We run robotics courses at technical schools and build our own teaching equipment. Our groups need a robot training station with vision that works like a small production cell: a six-axis arm, a conveyor, a rotary table with four places and a camera, all in a guarded trolley. A student feeds in a block from outside. The camera tells its shape and angle, and the arm sets it on the table or stacks it. Blocks that stay on the conveyor must come out without opening the door.

The course blocks are 50 mm square and 24 mm high, with one of five raised shapes, 12 mm high, on top. The arm must also take our other hands, so its tool face is fixed. Students watch from all four sides. The door must stay locked until the arm stands still, and both the station and the hand-held pendant need an emergency stop. The rooms are dry and have a mains socket but no compressed air. Two people roll the station from room to room.

| Need | Target or limit |
|---|---|
| Stations a year | 25 |
| Payload at the tool face, hand included | 2 kg |
| Tool face | ISO 9409-1-31.5-4-M5 |
| Reach, arm's upright axis to wrist centre | at least 550 mm |
| Swing about the upright axis | at least 400° |
| Return to a taught point | within 0.1 mm |
| Conveyor speed | at least 0.3 m/s |
| Quarter turn of the table | 2 s at most |
| Speed in manual mode | 250 mm/s at most |
| Floor space, door shut | 1,300 x 1,200 mm |
| Height | 2,250 mm |
| Mass, complete | 200 kg |
| Supply | 230 V, 50 Hz, 900 W at most |
| Air, from the station itself | 6 bar |

## Design

**What 2 kg means at each joint**

The worst pose is the arm stretched level with the load's centre 100 mm beyond the tool face. I take links of 310 and 335 mm with a 50 mm offset at the elbow, so the wrist centre reaches 310 + √(335² + 50²) = 649 mm. I estimate the upper arm at 6 kg, the elbow at 2, the forearm at 2.3 and the wrist at 1.1. The shoulder then holds (6 × 0.155 + 2 × 0.31 + 2.3 × 0.5 + 1.1 × 0.67 + 2 × 0.82) × 9.81 = 50 Nm. By the same sum the elbow holds 18 Nm and the wrist 3.6 Nm.

**A cage instead of a light curtain**

A light curtain needs distance: if the arm stops in 0.5 s, a hand at 1.6 m/s covers 0.8 m. That much on each side breaks the floor limit. Clear polycarbonate lets students watch from all round and stands right at the frame: 5 mm guards on three sides and an 8 mm door. Blocks enter by a chute on the left and leave by one on the right, into a bin.

The frame is welded from 40 mm square stainless tube with a 2 mm wall. A bolted aluminium frame is easier to change, but a bearer of the same section would bend 2.8 times as far (193 against 70 GPa).

The arm's bolts pass through the deck into two bearers, 135 mm apart. The shoulder's peak of 107 Nm, with half the weight of arm and load (23 kg), puts 905 N on one bearer. That is 188 Nm on the 2,450 mm³ left at the bolt holes, or 77 MPa. The casters stand at least 375 mm from the middle, so 179 kg centred between them resists tipping with about 658 Nm.

**Shoulder and elbow motors inside the upper arm**

The shoulder joint is 84 mm wide, but a 100 W motor with its brake is 108 mm long before its shaft. Across the shoulder it would stick out into the swinging arm. The upper arm is 156 mm wide and takes both motors side by side. It forms a fork: a reducer on one cheek, and on the other a 6811 ball bearing on a hollow trunnion.

**Drives sized joint by joint**

A planetary gearhead with 3 arcmin of play would move the wrist 0.57 mm at 649 mm, so I use strain wave units with crossed roller output bearings. Toothed belts set the rest of each ratio and let the motors lie where there is room.

- Shoulder: on a 1:1 belt, 0.32 Nm × 101 gives only 32 Nm. A 3:1 belt brings 97 Nm before losses, and the reducer then sets the rating at 64 Nm against 50.
- Elbow: a 2:1 belt, rated 37 Nm against 18.
- Forearm roll and wrist bend: rated 5.3 and 4.2 Nm against 3.6.
- Flange: rated 2.5 Nm, which holds 2 kg up to 127 mm off centre.
- Base: it lifts nothing. Its 36 Nm brings about 2.8 kg m² to 225°/s in 0.3 s.

The fastest motor is the wrist's, at 450°/s × 76.5, or 5,740 rpm, so the arm's motors are bought for up to 6,000 rpm. Shoulder, elbow, wrist bend and flange have brakes.

**More than one turn, with the cables inside**

A cable in a slot round the base cannot pass one turn, and a single fixed stop pin allows less than 360°. The leads and air lines therefore run through the hollow reducers of base and forearm, and through the trunnions between them. At the base, fourteen lines fill 38 % of a 21 mm bore; at the forearm, eight fill 51 % of a 14 mm bore. A pin on the turntable carries a loose steel ring along until the ring's notch meets a fixed pin, which gives ±240° with hard stops 3° beyond. The gripper's own cable runs outside and slides through two guides.

**Castings for twenty-five arms**

Milling the upper arm from solid would start from a block of about 18 kg, and a die for 25 shots a year would stand idle. The six large arm pieces are sand cast in A356, with 1.2° of draft and 2 mm of stock on the machined faces. Flat covers are laser cut from 1.5 or 2 mm 5052, and crowned covers are sintered in PA12. Trunnions, wrist hub and tool flange are turned from C45. Stands, camera post and conveyor beam are sawn from slotted profile.

**Conveyor, table and camera**

The belt is 50 mm wide on 46 mm rollers, 680 mm apart. A servomotor through 20:1 turns the roller at 150 rpm: 15.7 rad/s × 24 mm = 0.38 m/s. The outfeed is 68 mm wide inside, more than a block's 66.6 mm across its corners.

Guides close in to 52 mm where the arm picks up. The camera stands 405 mm further along, clear of the arm, so the belt carries a block to the camera and back. The guides taper at both ends for this.

The table turns at 60°/s in a bearing of its own. Its pockets are 53 mm square, and that play covers the gearmotor's backlash. The gripper opens to 56 mm. Each block's hollow underside takes any of the five shapes, so blocks stack.

**Stops, supply and air**

Both emergency stops lie in series in a two-channel relay. It stops the arm's controller, takes torque from the belt drive and drops the table's contactor. Two locks hold the door, one low and one high on its free edge. Springs lock them, and solenoids free both 1 s after the door button has stopped the cycle. Controller, compressor, 24 V supply (120 W at about 85 %) and belt drive (100 W at about 75 %) take 500 + 180 + 141 + 133 = 954 W. The belt drive's torque is therefore capped at half, which saves 66 W and leaves 888. The 2.5 Nm that remain still pull the belt with 104 N at 24 mm. The heavy units sit on the low shelf.

**Assembly and getting back in**

The frame is welded and then drilled. Shelf, uprights, deck and cabinet follow. The arm's base is built on the bench and set on two dowels, one in a hole and one in a slot, so that it returns to its place. The upper arm slides onto the shoulder from behind, the elbow goes in, and the cheek closes the fork. Wrist, stations, guards and door follow, and the loose units come last.

Covers open every belt of the arm except the base's. Its hatch lies under the foot, so changing that belt means unbolting the arm. Leads run through the loops of the base's and the forearm roll's belts and must come out first.

**Against the brief**

- Payload 2 kg: met on static torque at every joint, with its centre up to 100 mm beyond the tool face; at about 130 mm the wrist's 4.2 Nm is used up. Acceleration under full load is to be tested.
- Tool face: met, with four M5 on 31.5 mm.
- Reach: met, 649 mm. Guards and door stand only 462 to 550 mm from the axis, so I set the controller's limits to keep a level arm off them. Students stand right behind, so a strike test must show that guards, door and roof hold a full-speed arm if the limits fail. The door has its second lock for this, high on its free edge, where otherwise only a 40 N magnet would hold it. Swing: met, 480° with the arm drawn in.
- Return within 0.1 mm: to be tested. The stretched arm can bend one bearer up and the other down by about 0.11 mm if the side rails hold their ends rigid, and by more if they twist. That 0.11 mm already makes 0.8 mm at 500 mm from the axis. Taught points repeat that bend; points worked out from the camera do not, so a correction for them has to be worked out.
- Conveyor: met, 0.38 m/s. Quarter turn: met, 1.5 s.
- Manual speed: the controller's setting, to be tested.
- Floor space: met, 1,173 x 1,074 mm over bin and handle. Doorways must be wider than 1,074 mm, or than the 1,020 mm over the hinges with the handle unscrewed. Does every room have one? If not, the frame must become narrower.
- Height: met, 2,005 mm over the lamp and about 2,180 mm with arm and gripper stretched straight up. Under a 2 m lintel the lamp must come off, by two screws.
- Mass: 179 kg by estimate, and about 8 more with a 5 mm roof in an aluminium rim. That leaves 13 kg for the sluices and for errors, so the station must be weighed. Whether two people can roll it over door sills on 80 mm wheels is to be tried; if not, it needs larger ones.
- Supply: 888 W by estimate, with hardly any reserve; the draw is to be measured. Air: not shown. The compressor is rated at 6 bar, but its switch lets the tank fall below that before the pump restarts. If 6 bar must hold throughout, it takes a compressor for higher pressure, set down by the regulator.
- Guarded trolley: missed, as long as the top and the chutes stand open.
- Door locks and both stops: provided; timing to be tested. The station's stop still lies in a loose box on the low shelf, its button 250 mm above the floor. The box must get a fixed place outside the guard, within easy reach. Telling shape and angle: to be tested.
- Volume of 25: met by the processes chosen.

Some weak spots remain, and those that can hurt someone must go. The guard has no roof above 1,750 mm, and a hand fits through the 74 x 62 mm chute windows; both need a risk assessment. A clear roof in a stiff rim must close the top, at the cost of reach upward; the lamp needs a hole in it and the camera a lower place. The rim's section, its hold on posts that have no rail between their tops, the arm's limits under it and the camera's picture have to be worked out. Each chute needs a sluice of two linked flaps, one always shut, to be tried for jams. The model below has no roof, no sluices, no fixed place for the station's stop and no brake on the forearm roll; these and the strike test hold up its release. Without that brake a bent wrist may sag when power fails. The flange's braked motor fits the forearm with 2 mm to spare, but the forearm roll's still needs room. With the same 16 mm brake it would end 42 + 16 + 14 - 15 = 57 mm behind the elbow's axis. The elbow's cover ends at 77 mm, but one of its screw bosses stands about 2 mm in the motor's way. That boss has to move and the motor's leads have to be laid anew, inside the same cover, which passes the box of the upper arm by only about 5 mm. By estimate, the upper arm passes the base's motor cover by only 1.8 mm at its rear stop, so each casting is checked there. The trip to the camera and back costs about 2 s a block.

design.py (build123d, millimetres) builds the pieces and their assembly, and ends with product, the parts list, where each made piece names the folder of its shop programs. Its other words: bodies: what moves as one, the first standing still; joins: how the copies of a body hold; joints: a tree, each at 0 in the pose drawn; after: joints that move first; loose: taken away before the rest moves; stops: copies that meet at the end of a range; couples: gears, screws, belts and cables; followers: pushed along until they touch; cables: drawn only; order: each copy with the way it comes from, and how far; show: about six seconds of the product at work; pushed: stays until it is moved on; in_place: wound, tied or threaded where it sits; yearly: how many are made in a year; spec: the ratings, loads, sizes and flows of such a product; turn: leaves its place by turning; drives: what moves each axis; tools: tool points with their payload; unit: two parts of one bought reducer or screw; tolerances: datums, sizes and fits that matter, by piece. Part 1 of 8:

FILE: design.py
"""Robot training station with vision: a six-axis arm, a conveyor, a rotary table and a camera in a guarded trolley."""

from collections import namedtuple
from functools import cache
from math import acos, asin, atan2, cos, degrees, hypot, pi, radians, sin, sqrt, tan

from build123d import *


UP, DOWN, LEFT, RIGHT, FRONT, BACK = (0, 0, 1), (0, 0, -1), (-1, 0, 0), (1, 0, 0), (0, -1, 0), (0, 1, 0)
CUT = Mode.SUBTRACT
SIDES = (-1, 1)


def ring(pcd, count, start=0.0, centre=(0, 0)):
    """Evenly spaced spots on a pitch circle."""
    return [polar(pcd / 2, start + 360 * k / count, centre) for k in range(count)]


def polar(radius, angle, centre=(0, 0)):
    return centre[0] + radius * cos(radians(angle)), centre[1] + radius * sin(radians(angle))


def corners(dx, dy, centre=(0, 0)):
    """The four corners of a pattern dx by dy."""
    return [(centre[0] + a * dx / 2, centre[1] + b * dy / 2) for a in SIDES for b in SIDES]


def at_x(x, spots):
    return [(x, a, b) for a, b in spots]


def at_y(y, spots):
    return [(a, y, b) for a, b in spots]


def at_z(z, spots):
    return [(a, b, z) for a, b in spots]


def seat(point, way, x_dir=None):
    """A place whose z axis points along way."""
    return Location(Plane(origin=point, z_dir=way, x_dir=x_dir or (BACK if abs(way[0]) > 0.9 else RIGHT)))


def seats(points, way, frame=Location()):
    return [frame * seat(point, way) for point in points]


def spots_of(frame, spots):
    """Spots of a part that lies in frame, seen along z."""
    return [tuple((frame * Pos(*spot)).position)[:2] for spot in spots]


# ---------------------------------------------------------------- standard parts

PITCH = {3: 0.5, 4: 0.7, 5: 0.8, 6: 1.0, 8: 1.25}
CLEARANCE = {3: 3.4, 4: 4.5, 5: 5.5, 6: 6.6, 8: 9}
CAP_HEAD = {3: 5.5, 4: 7, 5: 8.5, 6: 10, 8: 13}
COUNTERBORE = {3: 6.5, 4: 8, 5: 9.5, 6: 11, 8: 15}
HEX_KEY = {3: 2.5, 4: 3, 5: 4, 6: 5, 8: 6}
BUTTON_HEAD = {3: 5.7, 4: 7.6, 5: 9.5, 6: 10.5, 8: 14}
NUT = {4: (7, 3.2), 5: (8, 4.7), 8: (13, 6.8), 12: (17, 4), 16: (22, 5)}
LOCK_NUT_HIGH = {4: 5, 8: 9.2}
WASHER, LARGE_WASHER = {4: (4.3, 9, 0.8), 8: (8.4, 16, 1.6)}, {4: (4.3, 12, 1), 5: (5.3, 15, 1.2), 6: (6.4, 18, 1.6)}
SUNK_HEAD = 2.24
INSERT = (3, 4, 6)  # heat-set: thread, outside and length
RIVET_NUT, RIVET_HEAD, RIVET_THREAD = (4, 6, 11), 7.2, 4.5  # thread, outside and length; flush head; where the thread begins
CLINCH_SHANK, GLAND = 5.4, (16, 1.5)
LEAD_IN = 0.5
PILOT_PLAY, LARGE_PILOT_PLAY = 0.03, 0.1
DOWEL_SLIP, DOWEL_GRIP, DOWEL_ROOM = 0.02, -0.02, 1
EDGE_BREAK = 0.4
# Ball bearings sit on k5 journals; a locating one in an N7 seat, a floating one in an H7 seat with room behind it
JOURNAL_GRIP, RING_GRIP, RING_SLIP, RING_FLOAT = 0.005, -0.01, 0.02, 0.5

Bearing = namedtuple("Bearing", "bore outside width")
B686, B6000, B6704, B6801, B6808, B6811 = Bearing(6, 13, 5), Bearing(10, 26, 8), Bearing(20, 27, 4), Bearing(12, 21, 5), Bearing(40, 52, 7), Bearing(55, 72, 9)

# Strain wave units: flange, nose, length to the output face, the two pilots, input shaft with its shoulder, bolt circles, and the output's dowel
Reducer = namedtuple("Reducer", "d thick nose length pilot spigot rise shaft bore shoulder reach flange_pcd output_pcd bolts m dowel dowel_r ratio")
SIZE_20 = Reducer(90, 22, 70, 38, 60, 42, 3, 30, 21, 13, 29, 82, 58, 8, 4, (5, 10), 29, 100)
SIZE_17 = Reducer(80, 20, 60, 35, 52, 36, 3, 25, 19, 13, 29, 72, 50, 8, 3, (5, 10), 25, 100)
SIZE_14 = Reducer(70, 18, 54, 32, 46, 30, 3, 20, 14, 9, 20, 62, 44, 6, 3, (4, 10), 22, 50)
SIZE_11 = Reducer(54, 11, 40, 20, 30, 22, 2, 6, 0, 5.5, 17, 47, 32, 4, 3, (3, 8), 16, 50)
SIZE_11_LONG = SIZE_11._replace(shoulder=17.5, reach=28, output_pcd=13)
INPUT_PILOT, INPUT_COLLAR = 4, 1

# AC servomotors: square flange, lengths of stator, brake and encoder, pilot, shaft, bolt circle and plate
Motor = namedtuple("Motor", "side stator brake encoder pilot shaft reach pcd m plate")
MOTOR_100 = Motor(40, 56, 0, 22, 30, 8, 20, 46, 4, 4)
MOTOR_100_BRAKED = MOTOR_100._replace(brake=30)
MOTOR_30 = Motor(28, 36, 0, 14, 20, 5, 15, 33, 3, 3)
MOTOR_30_BRAKED = MOTOR_30._replace(brake=16)
MOTOR_40 = MOTOR_30._replace(stator=42)
SOCKET, SOCKET_FACE = 4, {40: (12, 9), 28: (10, 7)}  # a small motor's plug passes the J4 bore
SHAFT_FLAT = 0.5
PULLEY_GAP = 0.5
PLATE_SLOT = 4
LARGE_PLATE, LARGE_PLATE_SLOTS = (44, 70), corners(22, 58)
SMALL_PLATE, SMALL_PLATE_SLOTS = (32, 54), [(0, -21.5), (0, 21.5)]

# 3GT belt stages: teeth of the motor's pulley, of the driven one and of the belt, and the belt's width
Stage = namedtuple("Stage", "motor driven belt width")
J1_STAGE, J2_STAGE, J3_STAGE = Stage(32, 48, 117, 6), Stage(20, 60, 117, 6), Stage(20, 40, 115, 6)
J4_STAGE, J5_STAGE, J6_STAGE = Stage(20, 32, 47, 4), Stage(16, 24, 78, 4), Stage(22, 20, 121, 4)
BELT_PITCH, BELT_BACK, BELT_CORD = 3, 1.3, 0.38
PULLEY_FLANGE, PULLEY_HUB = {6: 1, 4: 0.8}, {6: 7, 4: 5}
MITRE_MODULE, MITRE_TEETH, MITRE_BACK, MITRE_HUB, MITRE_SET = 0.8, 20, 17, 14, 13.5
MITRE_SHIM = (6.1, 12, 0.5)  # chosen to set the mesh


def pitch_radius(teeth):
    return teeth * BELT_PITCH / (2 * pi)


def centres(stage):
    """The centre distance that the belt's length gives."""
    free = BELT_PITCH * (stage.belt - (stage.motor + stage.driven) / 2)
    return (free + sqrt(free ** 2 - 8 * (pitch_radius(stage.driven) - pitch_radius(stage.motor)) ** 2)) / 4


def belt_plane(stage):
    """From a pulley's inner face to the middle of its teeth."""
    return PULLEY_FLANGE[stage.width] + (stage.width + 1) / 2


def set_screw_level(stage):
    return 2 * belt_plane(stage) + PULLEY_HUB[stage.width] / 2


# ---------------------------------------------------------------- trolley

WIDTH, DEPTH, TUBE, TUBE_WALL, TUBE_CORNER = 1040, 1000, 40, 2, 3
FRAME_BOTTOM, GUARD_TOP = 100, 1750
DECK, DECK_THICK, SHELF_THICK = 965, 6, 4
SHELF = FRAME_BOTTOM + TUBE + SHELF_THICK
POST_X, POST_Y = (WIDTH - TUBE) / 2, (DEPTH - TUBE) / 2
INNER_X, INNER_Y = WIDTH / 2 - TUBE, DEPTH / 2 - TUBE
SHELF_RAIL_Z, DECK_RAIL_Z, KERB_Z = FRAME_BOTTOM + TUBE / 2, DECK - DECK_THICK - TUBE / 2, DECK + 1.5 + TUBE / 2
PLATE_X, PLATE_Y = INNER_X - 2, POST_Y + 10
PLATE_NOTCH = (8, 72)  # clears the welds at the posts
PLATE_SCREWS_X, BEARER_SCREWS_X = (-400, 0, 400), (-440, 440)
SLEEVE = (8.4, 16, 40)  # takes the base bolts' pull through the bearers
VENT, VENT_FROM_END = 4.5, 60  # lets the weld's hot air out
CASTER_X, CASTER_Y, CASTER_PLATE, CASTER_PLATE_THICK, CASTER_HOLES = 425, 405, 110, 5, corners(80, 60)
CASTER_WHEEL, CASTER_TRAIL, CASTER_TOP = 80, 30, 3
GUARD_THICK, GUARD_BOTTOM = 5, 970
GUARD_HOLE = 6.5  # room for the welded frame's tolerance and the sheet's warming
STRIP_WIDTH, STRIP_THICK, STRIP_BOTTOM = 20, 4, 1010
GUARD_SCREWS_Z = [1040 + 225 * k for k in range(4)]
DOOR_WIDTH, DOOR_THICK, DOOR_BOTTOM, DOOR_OPEN = 953, 8, 962, 99
HINGE_AXIS, HINGE_Z = (INNER_X - 2, -DEPTH / 2 - 6), [986 + 244 * k for k in range(4)]
HINGE_KNUCKLE, HINGE_LEAF, HINGE_HIGH, HINGE_WIDE, HINGE_HOLE_X, HINGE_HOLE_Z = 12, 5, 40, 23, 15, 11
DOOR_EDGE, DOOR_FACE = -2, HINGE_KNUCKLE / 2
HANDLE_X, HANDLE_Z, HANDLE_SPAN, HANDLE_RISE = -905, 1340, 170, 58
CATCH_Y, CATCH_SPAN, STRIKE_X, STRIKE_THICK = -POST_Y, 44, -943, 4
LOCK_X, LOCK_Z, LOCK_FRONT, LOCK_SIDE, LOCK_HEAD, LOCK_LONG, LOCK_SPACER = -442, 995, -468, 40, 30, 110, 10
LOCK_SCREWS = [(LOCK_X + side * 11, LOCK_FRONT + 70 + side * 25) for side in SIDES]
KEY_X, KEY_BLOCK, KEY_SCREWS = LOCK_X - HINGE_AXIS[0], 20, (-12, 12)
UPPER_LOCK, LOCK_BRACKET, LOCK_BRACKET_HIGH, LOCK_BRACKET_Y, LOCK_BRACKET_Z = 1640, 4, 66, -470, (1656, 1694)  # a second lock holds the door's upper corner
LOCK_FEET = DECK, UPPER_LOCK
LOCKS_Z = [LOCK_Z + foot - DECK for foot in LOCK_FEET]
LAMP_AT, LAMP_FOOT, LAMP_D, LAMP_STEM, LAMP_BASE, LAMP_TIER = (446, -452), 1633, 70, 90, 50, 56
LAMP_SCREWS, LAMP_BRACKET, LAMP_BRACKET_Z = ring(42, 4, 45), 4, (1590, 1610)
LAMP_BRACKET_Y = -475

# ---------------------------------------------------------------- arm

ARM_AT = (30, -30)
SHOULDER_HEIGHT, UPPER_ARM, ELBOW_OFFSET, FOREARM, WRIST_LENGTH = 295, 310, 50, 335, 70
LEAN = 13
DRAFT, STOCK, CAST_FILLET, CAST_BLEND, CAST_WALL = 1.2, 2, 3, 2, 4

FOOT, FOOT_THICK, FOOT_PAD, FOOT_PAD_SIDE, FOOT_FLUTE, FOOT_BOLTS = 160, 14, 3, 28, 27, corners(135, 135)
FOOT_DOWELS, FOOT_DOWEL_DEEP, FOOT_SLOT = [(-58, -61), (58, 61)], 6, 2  # the arm goes back to the same place on the deck, by a hole and a slot
HATCH_AT, HATCH_WINDOW, HATCH, HATCH_THICK = (30, 0), (170, 80), (186, 102), 2  # lets a hand reach J1's belt and plugs
HATCH_SCREWS = [(HATCH_AT[0] + x, side * 45) for x in (-75, 0, 75) for side in SIDES]
BODY_FLAT, BODY_CORNER, BASE_WALL, BASE_FLOOR = 78, 44, 5, 9
RING_D, RING_BOTTOM, RING_TOP, RING_BORE, CAP_BOLTS = 180, 112, 130, 140, ring(162, 10, 18)
REAR_END, REAR_HALF, REAR_TOP, TOWER_HALF, TOWER_TOP = 145, 55, 68, 45, 104
MOTOR_COVER_END, MOTOR_COVER_TOP, MOTOR_COVER_SCREWS, MOTOR_COVER_SKIRT = 156, 135, [(98, 77), (98, 98)], 3
MOTOR_COVER_SLOPE = (39, 28)  # run and drop: it passes between J1's pulley and the upper arm at J2's rear stop
MOTOR_COVER_GAP = 0.5  # the cover closes on the ring's squared back and shuts J1's belt in
BLANKING_SCREWS = [(110, 38), (132, 38)]  # they close the threads for a user's cable bracket
INLET_AT, INLET_D, INLET_SCREWS = (-33, 36), 26, corners(26, 40)
AIR_INLET_AT, AIR_PORTS, AIR_EARS = (36, 38), (-18, -6, 6, 18), (-28, 28)
AIR_INLET_PORTS, AIR_INLET_EARS = corners(9, 9), [(0, -18), (0, 18)]
BATTERY_Z, BATTERY_WINDOW, BATTERY_COVER, BATTERY_SCREWS = 62, (56, 56), (76, 76), corners(66, 66)
BATTERY_BOARD, BATTERY_POSTS, BOARD_THICK, BOARD_POST = (50, 50), corners(42, 42), 1.6, 8
CELL_AT, CELL_PEGS = (0, 5), 17
CAP_WEB, CAP_FLANGE, CAP_D, CAP_TOP, CAP_BORE = 8, 10, 145, 179, 113
J1_OUTPUT = RING_TOP + SIZE_20.length
TURNTABLE_D, TURNTABLE_TOP, TURNTABLE_SPIGOT, TURNTABLE_BORE, TURNTABLE_RECESS = 110, 180, 70, 24, 3.5
SHOULDER_BOLTS, SCREW_FLAT_END = corners(38, 92), 41
SHOULDER_DOWEL = (-48, 0)

# Travel of the axes; hardened pins stop J1, J2, J3 and J5 a little beyond it, and their origins are set against these stops
J1_TRAVEL, J2_TRAVEL, J3_TRAVEL, J4_TRAVEL, J5_TRAVEL, J6_TRAVEL = 240, 120, 160, 200, 120, 360
J1_OVERRUN, OVERRUN = 3, 1  # the pins of J2, J3 and J5 land before a link meets a casting or a cover
J3_POSE, J5_POSE = 90 + LEAN, 90
J2_RANGE, J3_RANGE, J5_RANGE = [LEAN - J2_TRAVEL, LEAN + J2_TRAVEL], [-J3_POSE, J3_TRAVEL - J3_POSE], [-J5_TRAVEL - J5_POSE, J5_TRAVEL - J5_POSE]
STOP_PIN, SMALL_STOP_PIN, STOP_PIN_OUT, SMALL_STOP_PIN_OUT, TRACK_PLAY = (6, 16), (4, 10), 5.5, 3.5, 0.5
Stop = namedtuple("Stop", "r angle")
J2_STOP, J3_STOP, J5_STOP, STOP_BOSS, STOP_BOSS_HIGH, STOP_LUG = Stop(44, 90), Stop(49.5, 262), Stop(33, 312), 16, 7, 15
# J1 turns further than one round: the turntable's pin takes a loose ring along, until the ring's notch ends on the cap's pin
STOP_LEDGE, CAP_THROAT, STOP_RING, STOP_TAB, TURNING_PIN_R, TURNING_PIN_OUT, FIXED_PIN_R = 162, 92, (88, 112.5, 5), (15, 10), 40.5, 7.5, 52
STOP_RING_TRAVEL = J1_TRAVEL + J1_OVERRUN - 180 + degrees(asin((STOP_TAB[1] + STOP_PIN[0]) / 2 / TURNING_PIN_R))
J4_ORIGIN, ORIGIN_PIN = (30, 30), 4  # a setting pin through forearm and elbow finds J4's origin; J6's is taken from the flange's dowel hole

FORK, FORK_PLAY, ARM_HALF, ARM_WEB, COVER_THICK = 43, 1, 78, 7, 1.5
JOINT_HALF = FORK - FORK_PLAY
DISC_D, DISC_BOTTOM, DISC_THICK, DISC_OPENING = 116, TURNTABLE_TOP - SHOULDER_HEIGHT, 11, 56
HEAD_R, NECK_HALF, NECK_FOOT, NECK_TOP = 52, 38, 42, 38
NECK_WINDOW, NECK_WINDOW_Y, NECK_COVER, NECK_SCREWS = (58, 44), -78, (76, 46), corners(67, 36, (0, -78))
SHOULDER_WEB, SHOULDER_ROOM, CABLE_HOLE, CABLE_HOLE_Z = 8, 68, 24, 16
TRUNNION_BORE, TRUNNION_PILOT, TRUNNION_COLLAR, TRUNNION_SCREWS = 36, 40, 59, ring(48.5, 4, 45)

ARM_OUTLINE = [(0, 0, 55), (18, 236, 60), (0, UPPER_ARM, 45), (-84, 218, -60)]
ARM_COVER_SCREWS = [(52, 27), (58, 89), (64, 151), (70, 213), (-8, 348), (-35, 101), (-44, 39)]
ARM_CLIP_SCREWS = [(-18, 224), (-6, -48)]
CLIP_EYE, CLIP_EYE_AT = 7, (9.5, 6.5)
ARM_BOX = [(0, 72, 14), (51, 104, 12), (62, 216, 12), (-5, 216, 12), (-29, 90, 12)]  # the folded forearm rolls past its front wall
ARM_BOX_SCREWS, ARM_BOX_DOWELS = [(52, 104), (55, 218), (-6.5, 215), (-29, 87)], [(24, 219), (60, 166)]
FOLD_RELIEF_AT, FOLD_RELIEF, FOLD_RELIEF_DEEP = (-34, 243), 24, 3  # in both cheeks, for the corners of the folded forearm
ARM_WINDOW = [(2, 76, 10), (34, 98, 6), (44, 205, 6), (2, 205, 6), (-14, 98, 6)]
LOOM_TRAY, LOOM_CLIPS, LOOM_CLIP_SCREW = 66, [(28, 54), (8, 240)], 18
J2_MOTOR_ANGLE, J3_MOTOR_ANGLE, MOTOR_PAD = 84, -79, FORK + ARM_WEB + 2

ELBOW_FRONT, ELBOW_BACK, ELBOW_TAIL, ELBOW_R, LINK_HALF = -69, 52, 77, 45, 47
J4_GAP, J4_WEB, J4_PULLEY, J4_MOTOR_ANGLE = 2, 8, 14, 53
J4_OUTPUT = ELBOW_FRONT - J4_GAP
J4_MOUNT = J4_OUTPUT + SIZE_14.length
J4_POSTS = [(-7, 35), (30, 2)]
J4_PLATE_RIM, J4_PLATE_SIDE, J4_SLOT = 15.4, 35, 2
ELBOW_COVER_SCREWS, TRANSPORT_THREAD = [(46, 31), (46, 83)], (46, 16)
ELBOW_WEB, ELBOW_ROOM, ELBOW_WALL, SHELL_WALL = 6, 60, 4.5, 2.5

FORE_END, FORE_STEP, FORE_TIP, FORE_BLOCK, FORE_END_WALL = FOREARM + J4_OUTPUT, 198, 41, 41, 6
WRIST_HALF, CHEEK_THICK, FORE_COVER_HIGH, FORE_COVER_SEAT = 30, 6, 19, 11
CHEEK_IN = WRIST_HALF + FORK_PLAY
CHEEK_OUT = CHEEK_IN + CHEEK_THICK
J5_MOUNT, J5_BOSS, END_SEAT_FLOOR = 35, 40, -26
DRIVER_WAY, DRIVER_WAY_X = 6.5, (30, 66)  # J4's screws and their driver pass the forearm's nose
DRIVER_SPOT, FLANK_SPOT_X, RIDGE_SPOT_X = 8, 53, 43  # spot faces start the drill square on the nose's flanks and ridge
NOSE_PLUG_HEAD, NOSE_PLUG_LONG, NOSE_PLUG_GRIP = (7.6, 1), 4, 0.3  # rubber plugs on the spot faces shut the driver's ways
FORE_CHEEK_SCREWS, FORE_DOWELS = [(x, side * y) for x, y in ((70, 36), (165, 39)) for side in SIDES], [(116, -38), (116, 38)]
FORE_COVER_SCREWS = [(x, side * y) for x, y in ((33, 34), (188, 37)) for side in SIDES]
FORE_LID_SCREWS, AIR_PORTS_X = corners(46, 80, (229, 0)), 180
WRIST_BOTTOM, WRIST_CAP, WRIST_RECESS, WRIST_ROOM, WRIST_WEB, WRIST_CAP_SCREWS = 55, 9, 55, 38, 4.5, corners(48, 48)
J6_MOUNT = 35
HUB_D, HUB_FLANGE, HUB_SCREWS = 54, 4, ring(45, 4, 45)
WRIST_SEAL, SEAL_LIP = (40, 47, 4), 0.5
# ISO 9409-1-31.5-4-M5 tool flange
FLANGE_D, FLANGE_RECESS, FLANGE_RECESS_DEEP, FLANGE_BOLTS, FLANGE_DOWEL = 40, 20, 6, ring(31.5, 4, 45), polar(31.5 / 2, 0)
FLANGE_THICK = WRIST_LENGTH - J6_MOUNT - SIZE_11.length
FLANGE_SINK, SHANK_SPIGOT = 3.5, 5  # J6's screws lie under the recess's floor
SHANK_D, SHANK_LONG, HOLDER_LONG, KNOB_LEVEL = 43, 28, 26, 12
SHANK_PIN, SHANK_PIN_PLAY, SHANK_PIN_LONG, SHANK_SEAT, KNOB_STUD = 20, 0.06, 21, 9, 16
DIMPLE, DIMPLE_DEEP, KNOB_SEAT = 5.5, 2, 2.5  # the knobs' studs seat in dimples, which clock the tool and keep it on
KNOB_WAYS, KNOB_OUT = (LEFT, FRONT), (SHANK_PIN - SHANK_PIN_PLAY) / 2 - KNOB_SEAT + KNOB_STUD
HOLDER_SCREWS = [(-8, 12.5), (8, -12.5)]
GRIPPER, GRIPPER_STROKE = (30, 56, 98), 12
GRIPPER_TOP = SHANK_LONG + HOLDER_LONG
JAW_Y, JAW_DROP, JAW_SCREWS = 17, 6, [(0, -4.5), (0, 4.5)]
FINGER_WIDE, FINGER_LONG, FINGER_THICK, FINGER_GAP, PAD_THICK, PAD_LONG = 10, 44, 5, 56, 2, 26
JAW_FACE = GRIPPER_TOP + GRIPPER[2] + JAW_DROP

# Link frames: x to the back of the arm, y up or along the link, z toward the door.
BASE = Pos(*ARM_AT, DECK)
SHOULDER = BASE * Pos(0, 0, SHOULDER_HEIGHT) * Rot(90, 0, 0)
UPPER = SHOULDER * Rot(0, 0, -LEAN)
ELBOW = UPPER * Pos(0, UPPER_ARM) * Rot(0, 0, LEAN)
FORE = ELBOW * Pos(-FOREARM, ELBOW_OFFSET)
TOOL = FORE * Pos(0, -WRIST_LENGTH) * Rot(-90, 0, 0)

# Each reducer's mounting face and each motor's flange, z along the input shaft, in its link's frame.
J1_UNIT = seat((0, 0, RING_TOP), DOWN)
J2_UNIT = seat((0, 0, -FORK), DOWN)
J3_UNIT = seat((0, UPPER_ARM, -FORK), DOWN)
J4_UNIT = seat((J4_MOUNT, ELBOW_OFFSET, 0), RIGHT, UP) * Rot(0, 0, 30)
J5_UNIT = seat((0, 0, -J5_MOUNT), DOWN)
J6_UNIT = seat((0, -J6_MOUNT, 0), BACK)
J1_MOTOR = seat((centres(J1_STAGE), 0, TOWER_TOP), UP, LEFT)
J2_MOTOR = Rot(0, 0, J2_MOTOR_ANGLE) * seat((centres(J2_STAGE), 0, -MOTOR_PAD), DOWN, LEFT)
J3_MOTOR = Pos(0, UPPER_ARM) * Rot(0, 0, J3_MOTOR_ANGLE) * seat((centres(J3_STAGE), 0, -MOTOR_PAD), DOWN)
J4_MOTOR_AT = polar(centres(J4_STAGE), J4_MOTOR_ANGLE)
J4_MOTOR_X = J4_MOUNT + J4_PULLEY + 2 * belt_plane(J4_STAGE) + PULLEY_GAP + MOTOR_40.plate
J4_PLATE = seat((J4_MOTOR_X, ELBOW_OFFSET, 0), LEFT, UP)
J4_WHEEL = J4_UNIT * Pos(0, 0, J4_PULLEY + 2 * belt_plane(J4_STAGE)) * Rot(180, 0, 0)  # hub first, so that the belt slides on from behind
J4_MOTOR = J4_PLATE * Pos(*J4_MOTOR_AT) * Rot(0, 0, 180)
J5_MOTOR = seat((centres(J5_STAGE), 0, -CHEEK_OUT), DOWN)
J6_MOTOR = seat((centres(J6_STAGE), 0, CHEEK_OUT), UP)
ARM_PULLEY = MOTOR_PAD + MOTOR_100.plate + PULLEY_GAP
J1_PULLEY = RING_TOP - TOWER_TOP - MOTOR_100.plate - PULLEY_GAP - 2 * belt_plane(J1_STAGE)
WRIST_PULLEY = CHEEK_OUT + MOTOR_30.plate + PULLEY_GAP

# ---------------------------------------------------------------- work stations

# T-slot profiles: mouth, lip, width and depth under the lip, width and depth of the floor
SLOT_6, SLOT_8, SLOT_8_LIGHT = (6, 1.8, 10, 3.4, 5, 6), (8, 2.5, 13, 6.5, 6, 10), (8, 2.5, 13, 6.5, 6, 9)
LEG = 20
CONVEYOR_Y, CONVEYOR_Z, IDLER_X, DRIVE_X = 330, 1095, -324, 356
BEAM_WIDE, BEAM_HIGH, BEAM_CLEAR = 60, 45, 28
ROLLER_D, ROLLER_LONG, ROLLER_BORE, BAND_THICK, BAND_WIDE = 46, 58, 22, 2, 50
CROWN, CROWN_FLAT = 0.2, 20  # keeps the belt in the middle
END_PLATE, IDLER_PLATE_LONG, DRIVE_PLATE_LONG, TENSION_SLOT = 8, 109, 140, 30
IDLER_PLATE_SCREWS, DRIVE_PLATE_SCREWS = (50, 92), (-120, -72)
GEARHEAD, GEARHEAD_SCREWS, DRIVE_KEY, KEYWAY = (42, 50), corners(26, 26), (4, 20, 24), 2.5
LEGS_X, CLIPS_X = (-128, 204), (-100, 180)
FENCE_X, FENCE, FENCE_SCREWS = -178, (64, 54.5, 3), (-20, 20)
GUIDE_LONG, GUIDE_FLAT, GUIDE_HIGH, GUIDE_GAP = 144, 72, 8, 52  # the fences' rails close in on the piece and square it
EYE_X, EYE_Z, EYE_BRACKET = 98, 1136, (24, 80, 3)
EYE_SPACER = (5.3, 15, 10)  # keeps the sensor clear of a piece that lies askew
CHUTE_WINDOW, CHUTE_HIGH, CHUTE_THICK, CHUTE_TAB, CHUTE_SCREWS_Y, CHUTE_SCREW_DROP = (74, 62), 13, 2, 28, (-18, 18), 20
Chute = namedtuple("Chute", "side z slope length wide")
# The outfeed is wider than a piece across its corners, and its lip stands too close to the belt to let a finger in.
INFEED, OUTFEED = Chute(-1, 1228, -25, 222, 62), Chute(1, 1036, 29, 166, 72)
RUN_OUT_FROM, RUN_OUT, RUN_OUT_BEND = 234, 28, 13  # the infeed's floor flattens and ends just over the belt, so that a piece lands upright
BIN, BIN_BOTTOM = (120, 100, 96), 960
CAMERA_POST_AT, CAMERA_POST, CAMERA_POST_TOP = (235, 440), 30, 1690
CAMERA_FOOT, CAMERA_FOOT_THICK, CAMERA_FOOT_SCREW, CAMERA_FOOT_DOWEL, CAMERA_FOOT_NUT = 50, 5, 20, 40, 30
CAMERA_Z, CAMERA_SIDE, CAMERA_LONG, CAMERA_PLATE, CAMERA_KNOB_Z, CAMERA_SCREW_Z = 1615, 30, 62, 4, 1575, 1650
C_MOUNT, M12_PLUG = (25.4, 25.4 / 32), (12, 1)  # 1-32 UN lens thread; M12 x 1 connector
CAMERA_SCREWS = [(CONVEYOR_Y, CAMERA_Z + 20), (CONVEYOR_Y, CAMERA_Z + 42)]
TABLE_AT, TABLE_FOOT, TABLE_POSTS, TABLE_FOOT_SCREWS = (-90, -330), (126, 110, 15), [(39, -39), (-39, 39)], [(-45, -30), (45, 30)]
TABLE_PLATE_Z, TABLE_PLATE, TABLE_SENSOR_X, TABLE_MOTOR_SCREWS = 1054, 12, -79, [(0, -12), (0, 12)]
TABLE_MOTOR_LONG, TABLE_FLOOR = 36, TABLE_PLATE - B6808.width - RING_FLOAT
TABLE_D, TABLE_Z, TABLE_THICK, POCKET_PCD, POCKET_DEEP = 200, 1082, 10, 124, 4
POCKET_PLAY, POCKET_LEAD_IN = 3, 2  # outlasts the gearmotor's backlash
TABLE_PIN, TABLE_PIN_OUT, TABLE_SENSOR_GAP = (8, 16), 10.5, 1.5  # the disc stays three ranges clear of the sensor
TABLE_SENSOR_Z = TABLE_Z - TABLE_PIN_OUT - TABLE_SENSOR_GAP
TABLE_HUB, TABLE_HUB_PILOT, TABLE_HUB_SCREWS, TABLE_SET_DROP = 43, 12, ring(32, 3, 60), 12
TABLE_HUB_HIGH = TABLE_Z - TABLE_PLATE_Z - TABLE_PLATE
POST_CLIP_Z = 994
PIECE, PIECE_HIGH, SHAPE_D, SHAPE_HIGH, PIECE_PLAY, PIECE_PEG = 50, 24, 42, 12, 1, 12
NEST_AT, NEST, NEST_DEEP, NEST_SCREWS = (-360, -23), (80, 80, 20), 8, [(-15, 0), (15, 0)]
SUCTION_AT, SUCTION_D, SUCTION_LONG = (251, -395), 46, 84
EJECTOR_AT, EJECTOR_SCREWS, EJECTOR_PORTS, EJECTOR_EXHAUST = (235, -135), [(0, -18), (0, 18)], 40, 22
DECK_PORTS = [(385, -30, 76), (-450, -140, 26), (440, -425, 26)]

# ---------------------------------------------------------------- under the deck

UPRIGHT, UPRIGHT_X, UPRIGHTS_Y = 40, 310, (110, 395)
CABINET_BACK, CABINET_Y, CABINET_Z, CABINET, CABINET_SHEET, CABINET_LIP = UPRIGHT_X + UPRIGHT / 2, 230, 412, (175, 400, 500), 1.5, 22
CABINET_LID, LID_SCREWS, MAIN_KNOB = 14, corners(378, 420), 26
DIN_RAILS_Z, DIN_RAIL_LONG, DIN_STUDS_Y = (570, 780), 350, (-168, 168)
CABINET_SCREWS_Z, KEYHOLE, KEYHOLE_SHIFT = (450, 880), 11, 10  # the cabinet hangs on its screws before they are tightened
ENTRY_X, ENTRY_WINDOW, ENTRY_HOLES = 95, (36, 120), [(a * 8, 18 * k) for a in SIDES for k in (-2.5, -1.5, -0.5, 0.5, 1.5, 2.5)]
ENTRY_LEADS = ({0: 6, 2: 6, 6: 8, 7: 6, 8: 8}, {0: 5, 1: 8, 2: 4, 3: 4, 4: 4, 5: 6, 6: 3, 7: 4, 8: 4, 9: 4, 10: 6})  # way and cable, below and on top
IO_BOARD, IO_POSTS = (90, 70), corners(80, 60)
DUCT, DUCT_BOTTOM, DUCT_SCREWS_Z = (45, 40, 550), 362, (420, 850)
CONTROLLER_AT, CONTROLLER = (224, -152), (430, 425, 92)
CONTROLLER_PLUGS = (-50, 10, 70, 130, 182)
COMPRESSOR_AT, REGULATOR_AT, PENDANT_AT, BUTTON_BOX_AT = (-297, 280), (-112, -84), (-208, -345), (-345, -68)
GAUGE_AT, G_QUARTER, G_EIGHTH = (134, -83, 212), (13.16, 1.337), (9.73, 0.907)  # ISO 228 pipe threads
EARTH_X, DECK_EARTH, BASE_EARTH, CABINET_EARTH, LID_EARTH = 140, (170, 240), (5, 20), (115, 50), (100, 50)
HANGER_X, GLANDS, MAINS_PLUG_AT, MAINS_COIL_AT = 200, [(70, 40), (-30, 468), (30, 40), (-10, 40), (-50, 40)], (90, 110), (5, 250)


# ================================================================ features

def rod(d, z0, z1, at=(0, 0), mode=Mode.ADD, frame=Location()):
    """A round boss or hole along z."""
    with Locations(frame * Pos(*at, (z0 + z1) / 2)):
        Cylinder(d / 2, abs(z1 - z0), mode=mode)


def slab(size, z0, z1, at=(0, 0), r=0, mode=Mode.ADD, frame=Location()):
    """A rectangular pad or pocket along z, with corners of radius r."""
    with BuildSketch(Plane(frame * Pos(*at, z0))) as sketch:
        RectangleRounded(*size, r) if r else Rectangle(*size)
    extrude(sketch.sketch, z1 - z0, mode=mode)


def block(x, y, z, r=0, mode=Mode.ADD):
    """A block between limits, all its edges rounded to r."""
    box = Solid.make_box(abs(x[1] - x[0]), abs(y[1] - y[0]), abs(z[1] - z[0]), Plane((min(x), min(y), min(z))))
    add(box.fillet(r, box.edges()) if r else box, mode=mode)


def outline(points):
    """A face through points (x, y), or (x, y, r) for a rounded corner."""
    face = Face(Wire.make_polygon([p[:2] for p in points]))
    for x, y, r in (p for p in points if len(p) > 2):
        face = face.fillet_2d(r, [face.vertices().sort_by_distance((x, y, 0))[0]])
    return face if face.normal_at().Z > 0 else -face


def wrap(circles, grow=0.0):
    """The face inside a band laid anticlockwise round circles (x, y, r); a negative r is a hollow."""
    circles = [(Vector(x, y), r + grow) for x, y, r in circles]
    normals = []
    for (a, ra), (b, rb) in zip(circles, circles[1:] + circles[:1]):
        along, lean = (b - a).normalized(), (ra - rb) / (b - a).length
        normals.append(along * lean + Vector(along.Y, -along.X) * sqrt(1 - lean ** 2))
    edges = []
    for k, (centre, r) in enumerate(circles):
        before, after, (ahead, r_ahead) = normals[k - 1], normals[k], circles[(k + 1) % len(circles)]
        edges.append(Edge.make_tangent_arc(centre + before * r, Vector(-before.Y, before.X), centre + after * r))
        edges.append(Edge.make_line(centre + after * r, ahead + after * r_ahead))
    return Face(Wire(edges))


def rounded_box(x, y, r):
    """The corner circles of a rounded rectangle, for wrap."""
    return [(x[0] + r, y[0] + r, r), (x[1] - r, y[0] + r, r), (x[1] - r, y[1] - r, r), (x[0] + r, y[1] - r, r)]


def prism(face, z0, z1, mode=Mode.ADD, frame=Location()):
    extrude(frame * Pos(0, 0, z0) * face, abs(z1 - z0), dir=Plane(frame).z_dir * (1 if z1 > z0 else -1), mode=mode)


def drafted(face, z0, z1, edge=0.0, mode=Mode.ADD, frame=Location()):
    """A pad or pocket that narrows from z0 to z1 by the draft, its far edge rounded."""
    solid = Solid.extrude_taper(face if face.normal_at().Z > 0 else -face, (0, 0, abs(z1 - z0)), DRAFT)
    if edge:
        solid = solid.fillet(edge, solid.faces().sort_by(Axis.Z)[-1].edges())
    add(frame * Pos(0, 0, z0) * (solid if z1 > z0 else solid.mirror(Plane.XY)), mode=mode)


def pitched(z, half, frame=Location()):
    """Gives draft to a face that lies along the pull: it is z high at y = half, and rises toward the parting."""
    rise = half * tan(radians(DRAFT))
    prism(outline([(-2 * half, z - rise), (0, z + rise), (2 * half, z - rise), (2 * half, z + 20), (-2 * half, z + 20)]), -2 * half, 2 * half, CUT, frame * Plane.YZ.location)


def blend(part, z):
    """Rounds the feet of the pads that stand on the floor at height z."""
    floors = part.faces().filter_by(Plane.XY).filter_by_position(Axis.Z, z - 0.01, z + 0.01)
    fillet([edge for floor in floors for wire in floor.inner_wires() for edge in wire.edges()], CAST_BLEND)


def disc(d, at=(0, 0)):
    return Pos(*at) * Face(Wire.make_circle(d / 2))


def with_bosses(face, spots, r):
    """A pocket's outline, led round screw bosses."""
    notched = face.cut(*[disc(2 * r, spot) for spot in spots]).faces().sort_by(SortBy.AREA)[-1]
    return Face(notched.outer_wire().offset_2d(-5).offset_2d(5))


def spun(points):
    """The solid that a section (radius, z) sweeps round z."""
    return Solid.revolve(Plane.XZ * outline(points), 360, Axis.Z)


def turned(points, mode=Mode.ADD, frame=Location()):
    with BuildSketch(Plane(frame * Plane.XZ.location)) as section:
        add(outline(points))
    revolve(section.sketch, Axis(frame), mode=mode)


def sink(points, way, section):
    with Locations(*seats(points, way)):
        add(spun(section), mode=CUT)


def drilled(points, way, d, deep):
    """Plain holes, or threads that go right through, entered from the side that way points to."""
    sink(points, way, [(0, 0), (d / 2, 0), (d / 2, -deep), (0, -deep)])


def tapped(points, way, m, deep):
    """Blind threads, their core drilled three pitches deeper."""
    core, floor = (m - PITCH[m]) / 2, deep + 3 * PITCH[m]
    sink(points, way, [(0, 0), (m / 2, 0), (m / 2, -deep), (core, -deep), (core, -floor), (0, -floor - 0.6 * core)])


def counterbored(points, way, m, head, deep):
    r, wide = CLEARANCE[m] / 2, COUNTERBORE[m] / 2
    sink(points, way, [(0, 0), (wide, 0), (wide, -head), (r, -head), (r, -deep), (0, -deep)])


def countersunk(points, way, m, deep):
    r, wide = CLEARANCE[m] / 2, SUNK_HEAD * m / 2
    sink(points, way, [(0, 0), (wide, 0), (r, r - wide), (r, -deep), (0, -deep)])


def bored(point, way, d, deep):
    """A seat of H7 with its lead-in."""
    sink([point], way, [(0, 0), (d / 2 + LEAD_IN, 0), (d / 2, -LEAD_IN), (d / 2, -deep), (0, -deep)])


def dowel_holes(points, way, d, deep):
    """Reamed holes, drilled a little deeper."""
    core = (round(d) - 0.2) / 2
    sink(points, way, [(0, 0), (d / 2, 0), (d / 2, -deep), (core, -deep), (core, -deep - 0.6), (0, -deep - 0.6 - 0.6 * core)])


def rivet_holes(points, way):
    """Countersunk holes for rivet nuts in a tube's wall."""
    r, head = RIVET_NUT[1] / 2, RIVET_HEAD / 2
    sink(points, way, [(0, 0), (head, 0), (r, r - head), (r, -TUBE_WALL), (0, -TUBE_WALL)])


def journal(bearing, stock=0.0):
    """The radius of a bearing's seat on its shaft, with stock for grinding."""
    return (bearing.bore + JOURNAL_GRIP) / 2 + stock


def floating_seat(point, way, bearing):
    bored(point, way, bearing.outside + RING_SLIP, bearing.width + RING_FLOAT)


def slots(spots, long, wide, thick, angle=0):
    with BuildSketch() as sketch:
        with Locations(*spots):
            SlotCenterToCenter(long, wide, rotation=angle)
    extrude(sketch.sketch, thick, mode=CUT)


def overrun(span):
    """Where the stops of a range lie."""
    return span[0] - OVERRUN, span[1] + OVERRUN


def stop_track(stop, pin, turns):
    """The arc that a stop pin runs in; the pin meets its ends when it has come round by turns."""
    half, early = pin[0] / 2 + TRACK_PLAY, degrees(TRACK_PLAY / stop.r)
    first, last = stop.angle + min(turns) + early, stop.angle + max(turns) - early
    sides = [Edge.make_three_point_arc(*(polar(stop.r + side * half, angle) for angle in (first, (first + last) / 2, last))) for side in SIDES]
    ends = [Edge.make_three_point_arc(polar(stop.r - half, angle), polar(half, angle + way * 90, polar(stop.r, angle)), polar(stop.r + half, angle)) for angle, way in ((first, -1), (last, 1))]
    face = Face(Wire(sides + ends))
    return face if face.normal_at().Z > 0 else -face


def folded(points, thick):
    """The section of a sheet folded along a centre line, with an inner radius of one thickness."""
    with BuildLine(mode=Mode.PRIVATE) as line:
        FilletPolyline(*points, radius=1.5 * thick)
    path = line.wire()
    across = Vector(-path.tangent_at(0).Y, path.tangent_at(0).X) * (thick / 2)
    faces = []
    for edge in path.order_edges():
        ends = [(edge @ t, Vector(-(edge % t).Y, (edge % t).X) * across.length) for t in (0, 0.5, 1)]
        make = Edge.make_three_point_arc if edge.geom_type == GeomType.CIRCLE else lambda a, _, b: Edge.make_line(a, b)
        sides = [make(*(p + n * side for p, n in ends)) for side in SIDES]
        face = Face(Wire([*sides, *(Edge.make_line(p - n, p + n) for p, n in ends[::2])]))
        faces.append(face if face.normal_at().Z > 0 else -face)
    return faces[0].fuse(*faces[1:]).face()


def socket(z, key, deep):
    with BuildSketch(Plane.XY.offset(z)) as hexagon:
        RegularPolygon(key / 2, 6, major_radius=False)
    extrude(hexagon.sketch, -deep, mode=CUT)


def shank(m, length):
    return [(0, -length), (0.38 * m, -length), (m / 2, 0.12 * m - length)]


# ================================================================ fasteners and bearings

@cache
def make_cap_screw(m, length):
    r = CAP_HEAD[m] / 2
    with BuildPart() as screw:
        turned([*shank(m, length), (m / 2, 0), (r, 0), (r, 0.9 * m), (0.9 * r, m), (0, m)])
        socket(m, HEX_KEY[m], 0.55 * m)
    return screw.part


@cache
def make_button_screw(m, length):
    r = BUTTON_HEAD[m] / 2
    with BuildPart() as screw:
        turned([*shank(m, length), (m / 2, 0), (r, 0), (r, 0.08 * m), (0.9 * r, 0.22 * m), (0.42 * r, 0.55 * m), (0, 0.55 * m)])
        socket(0.55 * m, HEX_KEY[m] * 0.75, 0.35 * m)
    return screw.part


@cache
def make_sunk_screw(m, length):
    r = SUNK_HEAD * m / 2
    with BuildPart() as screw:
        turned([*shank(m, length), (m / 2, m / 2 - r), (r, 0), (0, 0)])
        socket(0, HEX_KEY[m] * 0.8, 0.4 * m)
    return screw.part


@cache
def make_one_way_screw(m, length):
    """A button head whose slot has flanks for tightening only."""
    r, top = BUTTON_HEAD[m] / 2, 0.55 * m
    with BuildPart() as screw:
        turned([*shank(m, length), (m / 2, 0), (r, 0), (r, 0.08 * m), (0.9 * r, 0.22 * m), (0.42 * r, top), (0, top)])
        for turn in (0, 180):
            prism(outline([(-0.5, 0.3 * m), (0.5, 0.3 * m), (r, top + 0.2), (-0.5, top + 0.2)]), 0.2, r, CUT, Rot(0, 0, turn) * Plane.XZ.location)
    return screw.part


@cache
def make_set_screw(m, length):
    with BuildPart() as screw:
        turned([*shank(m, length), (m / 2, 0), (0, 0)])
        socket(0, m / 2, m / 2)
    return screw.part


@cache
def make_nut(m):
    flats, high = NUT[m]
    with BuildPart() as nut:
        with BuildSketch():
            RegularPolygon(flats / 2, 6, major_radius=False)
            Circle(m / 2, mode=CUT)
        extrude(amount=high)
    return nut.part


@cache
def make_lock_nut(m):
    flats, high = NUT[m]
    with BuildPart() as nut:
        add(make_nut(m))
        turned([(m / 2, high), (0.47 * flats, high), (0.4 * flats, LOCK_NUT_HIGH[m]), (m / 2, LOCK_NUT_HIGH[m])])
    return nut.part


@cache
def make_rivet_nut():
    """The bulge that setting raises behind the wall is left off"""
    (m, outside, long), head = RIVET_NUT, RIVET_HEAD / 2
    with BuildPart() as nut:
        turned([(CLEARANCE[m] / 2, 0), (head, 0), (outside / 2, outside / 2 - head), (outside / 2, -long), (m / 2, -long), (m / 2, -RIVET_THREAD), (CLEARANCE[m] / 2, -RIVET_THREAD)])
    return nut.part


@cache
def make_clinch_nut():
    with BuildPart() as nut:
        turned([(2, -0.9), (CLINCH_SHANK / 2, -0.9), (CLINCH_SHANK / 2, 0), (3.95, 0), (3.95, 2), (2, 2)])
    return nut.part


@cache
def make_clinch_stud(m, length):
    with BuildPart() as stud:
        turned([(0, 0), (m / 2, 0), (m / 2, length - 0.12 * m), (0.38 * m, length), (0, length)])
    return stud.part


@cache
def make_gland():
    r = GLAND[0] / 2
    with BuildPart() as gland:
        with BuildSketch():
            RegularPolygon(9.5, 6, major_radius=False)
        extrude(amount=3.5)
        turned([(0, -8), (r, -8), (r, 0), (7.6, 0), (7.6, 5.5), (10.6, 5.5), (10.6, 19), (7.6, 25), (0, 25)])
        rod(8.2, -8, 25, mode=CUT)
    return gland.part


@cache
def make_shaft_seal():
    """Its lip and its rubber rim are drawn free, before they are pressed."""
    bore, outside, high = WRIST_SEAL
    with BuildPart() as seal:
        turned([(bore / 2 + 0.5, 0), (outside / 2 + 0.1, 0), (outside / 2 + 0.1, high), (bore / 2 + 0.5, high), (bore / 2 - SEAL_LIP, high - 1), (bore / 2 - SEAL_LIP, high - 2)])
    return seal.part


@cache
def make_ring(bore, outside, high):
    """A washer, spacer or ring terminal."""
    with BuildPart() as part:
        turned([(bore / 2, 0), (outside / 2, 0), (outside / 2, high), (bore / 2, high)])
    return part.part


@cache
def make_insert():
    m, outside, long = INSERT
    with BuildPart() as insert:
        rod(outside, -long, 0)
        rod(m, -long, 0, mode=CUT)
    return insert.part


@cache
def make_dowel(d, length):
    with BuildPart() as pin:
        Cylinder(d / 2, length, align=(Align.CENTER, Align.CENTER, Align.MIN))
        chamfer(pin.edges().filter_by(GeomType.CIRCLE), LEAD_IN)
    return pin.part


@cache
def make_bearing_ring(bearing, outer):
    split = bearing.bore / 2 + (bearing.outside - bearing.bore) * 0.16
    radii = (split + 0.05, bearing.outside / 2) if outer else (bearing.bore / 2, split)
    with BuildPart() as part:
        turned([(radii[0], 0), (radii[1], 0), (radii[1], bearing.width), (radii[0], bearing.width)])
    return part.part


@cache
def make_slot_nut():
    """For slot 8: its shoulders bear under the lips, and the profile's face is at z = 0."""
    with BuildPart() as nut:
        slab((16, 12), -SLOT_8[3] + 0.2, -SLOT_8[1])
        slab((16, 7.6), -SLOT_8[1], -0.5)
        rod(5, -SLOT_8[3], 0, mode=CUT)
    return nut.part


@cache
def make_spring_nut():
    """A slot nut that stays where it is put: its sprung ball bears on the slot's floor"""
    with BuildPart() as nut:
        add(make_slot_nut())
        turned([(0, -SLOT_8[5]), (0.6, -SLOT_8[5]), (1.5, 1 - SLOT_8[5]), (1.5, 1 - SLOT_8[3]), (0, 1 - SLOT_8[3])], frame=Pos(5.5, 0))
    return nut.part


@cache
def make_star_knob(stud):
    """Its M5 stud points down from z = 0."""
    with BuildPart() as knob:
        with BuildSketch(Plane.XY.offset(9)):
            Circle(11)
            with PolarLocations(13, 6):
                Circle(4, mode=CUT)
        extrude(amount=10)
        turned([*shank(5, stud), (2.5, 0), (5, 0), (5.5, 9), (0, 9)])
    return knob.part


# ================================================================ drive units

def flange_bolts(unit):
    return ring(unit.flange_pcd, unit.bolts, 180 / unit.bolts)


def output_bolts(unit):
    return ring(unit.output_pcd, unit.bolts, 180 / unit.bolts)


def output_dowel(unit):
    """It clocks the link, and bears the peak torque without the screws' friction; it is tight in the link and slips into the reducer, so that no press loads the output bearing."""
    return [(-unit.dowel_r, 0)]

def output_thread(unit):
    return round(0.29 * unit.length)


def output_level(unit):
    """Where the output's threads begin: on its face, or on the spigot if they lie inside it."""
    return -unit.length - (unit.rise if unit.output_pcd < unit.spigot else 0)


@cache
def make_flexspline(unit):
    """The hat with its input cover; the mounting face is at z = 0 and the input shaft points up."""
    r, hat, brim, hole = unit.d / 2, 0.31 * unit.nose, 0.25 * unit.thick, unit.shaft / 2 + INPUT_COLLAR + 0.05
    pilot = (unit.pilot - PILOT_PLAY) / 2
    with BuildPart() as part:
        turned([(hole, INPUT_PILOT), (pilot - LEAD_IN, INPUT_PILOT), (pilot, INPUT_PILOT - LEAD_IN), (pilot, 0), (r, 0), (r, -brim), (hat + 0.5, -brim),
                (hat + 0.5, -0.65 * unit.length), (hat, -0.65 * unit.length), (hat, -brim), (hole, -brim)])
        drilled(at_z(0, flange_bolts(unit)), UP, CLEARANCE[unit.m], brim)
    return part.part


@cache
def make_output_bearing(unit):
    """The outer ring of the crossed roller bearing, with the rollers' track."""
    r, inner, top, track = unit.d / 2, unit.nose / 2 + 0.05, -0.25 * unit.thick, -0.52 * unit.thick
    with BuildPart() as part:
        turned([(r, top), (r, -unit.thick), (inner + 1.2, -unit.thick), (inner + 1.2, 2 - unit.thick), (inner, 2 - unit.thick), (inner, track - 1.5), (inner + 1.5, track), (inner, track + 1.5), (inner, top)])
        drilled(at_z(0, flange_bolts(unit)), UP, CLEARANCE[unit.m], unit.thick)
    return part.part


@cache
def make_output_seal(unit):
    with BuildPart() as part:
        turned([(unit.nose / 2 - 0.2, -unit.thick), (unit.nose / 2 + 1.25, -unit.thick), (unit.nose / 2 + 1.25, 2 - unit.thick), (unit.nose / 2 + 0.6, 2 - unit.thick)])
    return part.part


@cache
def make_circular_spline(unit):
    """The output: inner bearing ring, toothed ring, output flange and, in a hollow unit, the sleeve that guards the cables."""
    r, hat, top, track = unit.nose / 2, 0.31 * unit.nose + 0.55, -0.25 * unit.thick - 0.5, -0.52 * unit.thick
    spigot, end, floor = (unit.spigot - PILOT_PLAY) / 2, -unit.length - unit.rise, -0.67 * unit.length
    middle = [(unit.bore / 2, end), (unit.bore / 2, unit.reach + 1), (unit.bore / 2 + 0.6, unit.reach + 1), (unit.bore / 2 + 0.6, floor)] if unit.bore else [(0, end), (0, floor)]
    with BuildPart() as part:
        turned([(hat, top), (r, top), (r, track + 1.5), (r + 1.5, track), (r, track - 1.5), (r, -unit.length), (spigot, -unit.length), (spigot, end + LEAD_IN), (spigot - LEAD_IN, end), *middle, (hat, floor)])
        drilled(at_z(output_level(unit), output_bolts(unit)), DOWN, unit.m, output_thread(unit))
        drilled(at_z(-unit.length, output_dowel(unit)), DOWN, unit.dowel[0] + DOWEL_SLIP, unit.dowel[1] / 2 + DOWEL_ROOM)
    return part.part


@cache
def make_wave_generator(unit):
    r, cam, bore, low, high = unit.shaft / 2, 0.31 * unit.nose - 0.05, unit.bore / 2 + 1 if unit.bore else 0, -0.65 * unit.length, -0.25 * unit.thick - 0.05
    with BuildPart() as part:
        turned([(bore, low), (cam, low), (cam, -0.45 * unit.length), (r + 2, -0.45 * unit.length), (r + 2, high), (r + INPUT_COLLAR, high),
                (r + INPUT_COLLAR, unit.shoulder), (r, unit.shoulder), (r, unit.reach), (bore, unit.reach)])
        block((r - SHAFT_FLAT, r + 1), (-r, r), (unit.shoulder + 0.5, unit.reach), mode=CUT)
    return part.part


def motor_section(motor):
    half, cut = motor.side / 2, motor.side / 22
    return outline([(a * p, b * q) for a, b in ((1, 1), (-1, 1), (-1, -1), (1, -1)) for p, q in ((half, half - cut), (half - cut, half))[::a * b]])


def motor_sockets(motor):
    """The mouths of the power socket and of the encoder's."""
    x = motor.side / 2 + SOCKET
    return (x, 0, 7 - motor.stator), (x, 0, -motor.stator - motor.brake - motor.encoder / 2)


def keyed_socket(motor, z):
    x, (wide, high) = motor.side / 2, SOCKET_FACE[motor.side]
    block((x - 1, x + SOCKET), (-wide / 2, wide / 2), (z - high / 2, z + high / 2))
    block((x + 1, x + SOCKET), (-1, 1), (z + high / 2 - 1, z + high / 2), mode=CUT)


@cache
def make_motor_stator(motor):
    """The flange face is at z = 0 and the shaft points up."""
    with BuildPart() as part:
        prism(motor_section(motor), 0, -motor.stator)
        rod(motor.pilot, 0, 2)
        keyed_socket(motor, motor_sockets(motor)[0][2])
        rod(motor.shaft + 0.1, -motor.stator, 2, mode=CUT)
        rod(motor.side / 2 + 0.6, 7 - motor.stator, -7, mode=CUT)
        drilled(at_z(0, ring(motor.pcd, 4, 45)), UP, motor.m, 2 * motor.m)
    return part.part


@cache
def make_motor_rotor(motor):
    back = -motor.stator - motor.brake
    with BuildPart() as part:
        rod(motor.shaft, back - 5, motor.reach)
        rod(motor.side / 2, 7.05 - motor.stator, -7.05)
        rod(0.6 * motor.side, back - 5, back - 4)
        if motor.brake:
            rod(0.7 * motor.side, -motor.stator - 5, -motor.stator - 3)
        block((motor.shaft / 2 - SHAFT_FLAT, motor.shaft), (-4, 4), (motor.reach - 9, motor.reach), mode=CUT)
    return part.part


@cache
def make_motor_brake(motor):
    with BuildPart() as part:
        prism(motor_section(motor), -motor.stator, -motor.stator - motor.brake)
        rod(motor.shaft + 1, -motor.stator, -motor.stator - motor.brake, mode=CUT)
        rod(0.75 * motor.side, -motor.stator - 5.2, -motor.stator - 2.8, mode=CUT)
    return part.part


@cache
def make_motor_encoder(motor):
    back = -motor.stator - motor.brake
    with BuildPart() as part:
        slab((motor.side, motor.side), back - motor.encoder, back, r=motor.side / 5)
        keyed_socket(motor, motor_sockets(motor)[1][2])
        rod(0.7 * motor.side, back - 7, back, mode=CUT)
    return part.part


def pulley_hub(bore):
    return bore + (8 if bore < 20 else 7)


@cache
def make_pulley(teeth, bore, width, flanged=False):
    """Only a motor's pulley has flanges, so that the slack belt slides off the other."""
    r, flange = pitch_radius(teeth) - BELT_CORD, PULLEY_FLANGE[width]
    top = 2 * flange + width + 1
    with BuildPart() as pulley:
        with BuildSketch():
            Circle(r)
            with PolarLocations(r - 0.25, teeth):
                Circle(0.9, mode=CUT)
        extrude(amount=top)
        if flanged:
            rod(2 * r + 4, 0, flange)
            rod(2 * r + 4, top - flange, top)
        rod(pulley_hub(bore), top, top + PULLEY_HUB[width])
        rod(bore + 0.02, 0, top + PULLEY_HUB[width], mode=CUT)
        drilled([(pulley_hub(bore) / 2, 0, top + PULLEY_HUB[width] / 2)], RIGHT, 3, pulley_hub(bore) / 2)
    return pulley.part


@cache
def make_belt(stage):
    """The driven pulley is at the origin and the motor's on +x; the teeth are drawn on the free spans only"""
    large, small, span = pitch_radius(stage.driven) - BELT_CORD, pitch_radius(stage.motor) - BELT_CORD, centres(stage)
    wheels, lean = [(0, 0, large), (span, 0, small)], acos((large - small) / span)
    with BuildPart() as belt:
        with BuildSketch():
            add(wrap(wheels, BELT_BACK))
            add(wrap(wheels), mode=CUT)
            with Locations(*[(large * cos(lean) + s * sin(lean), side * (large * sin(lean) - s * cos(lean))) for side in SIDES for s in range(9, int(span * sin(lean)) - 6, BELT_PITCH)]):
                Circle(0.9)
        extrude(amount=stage.width / 2, both=True)
    return belt.part
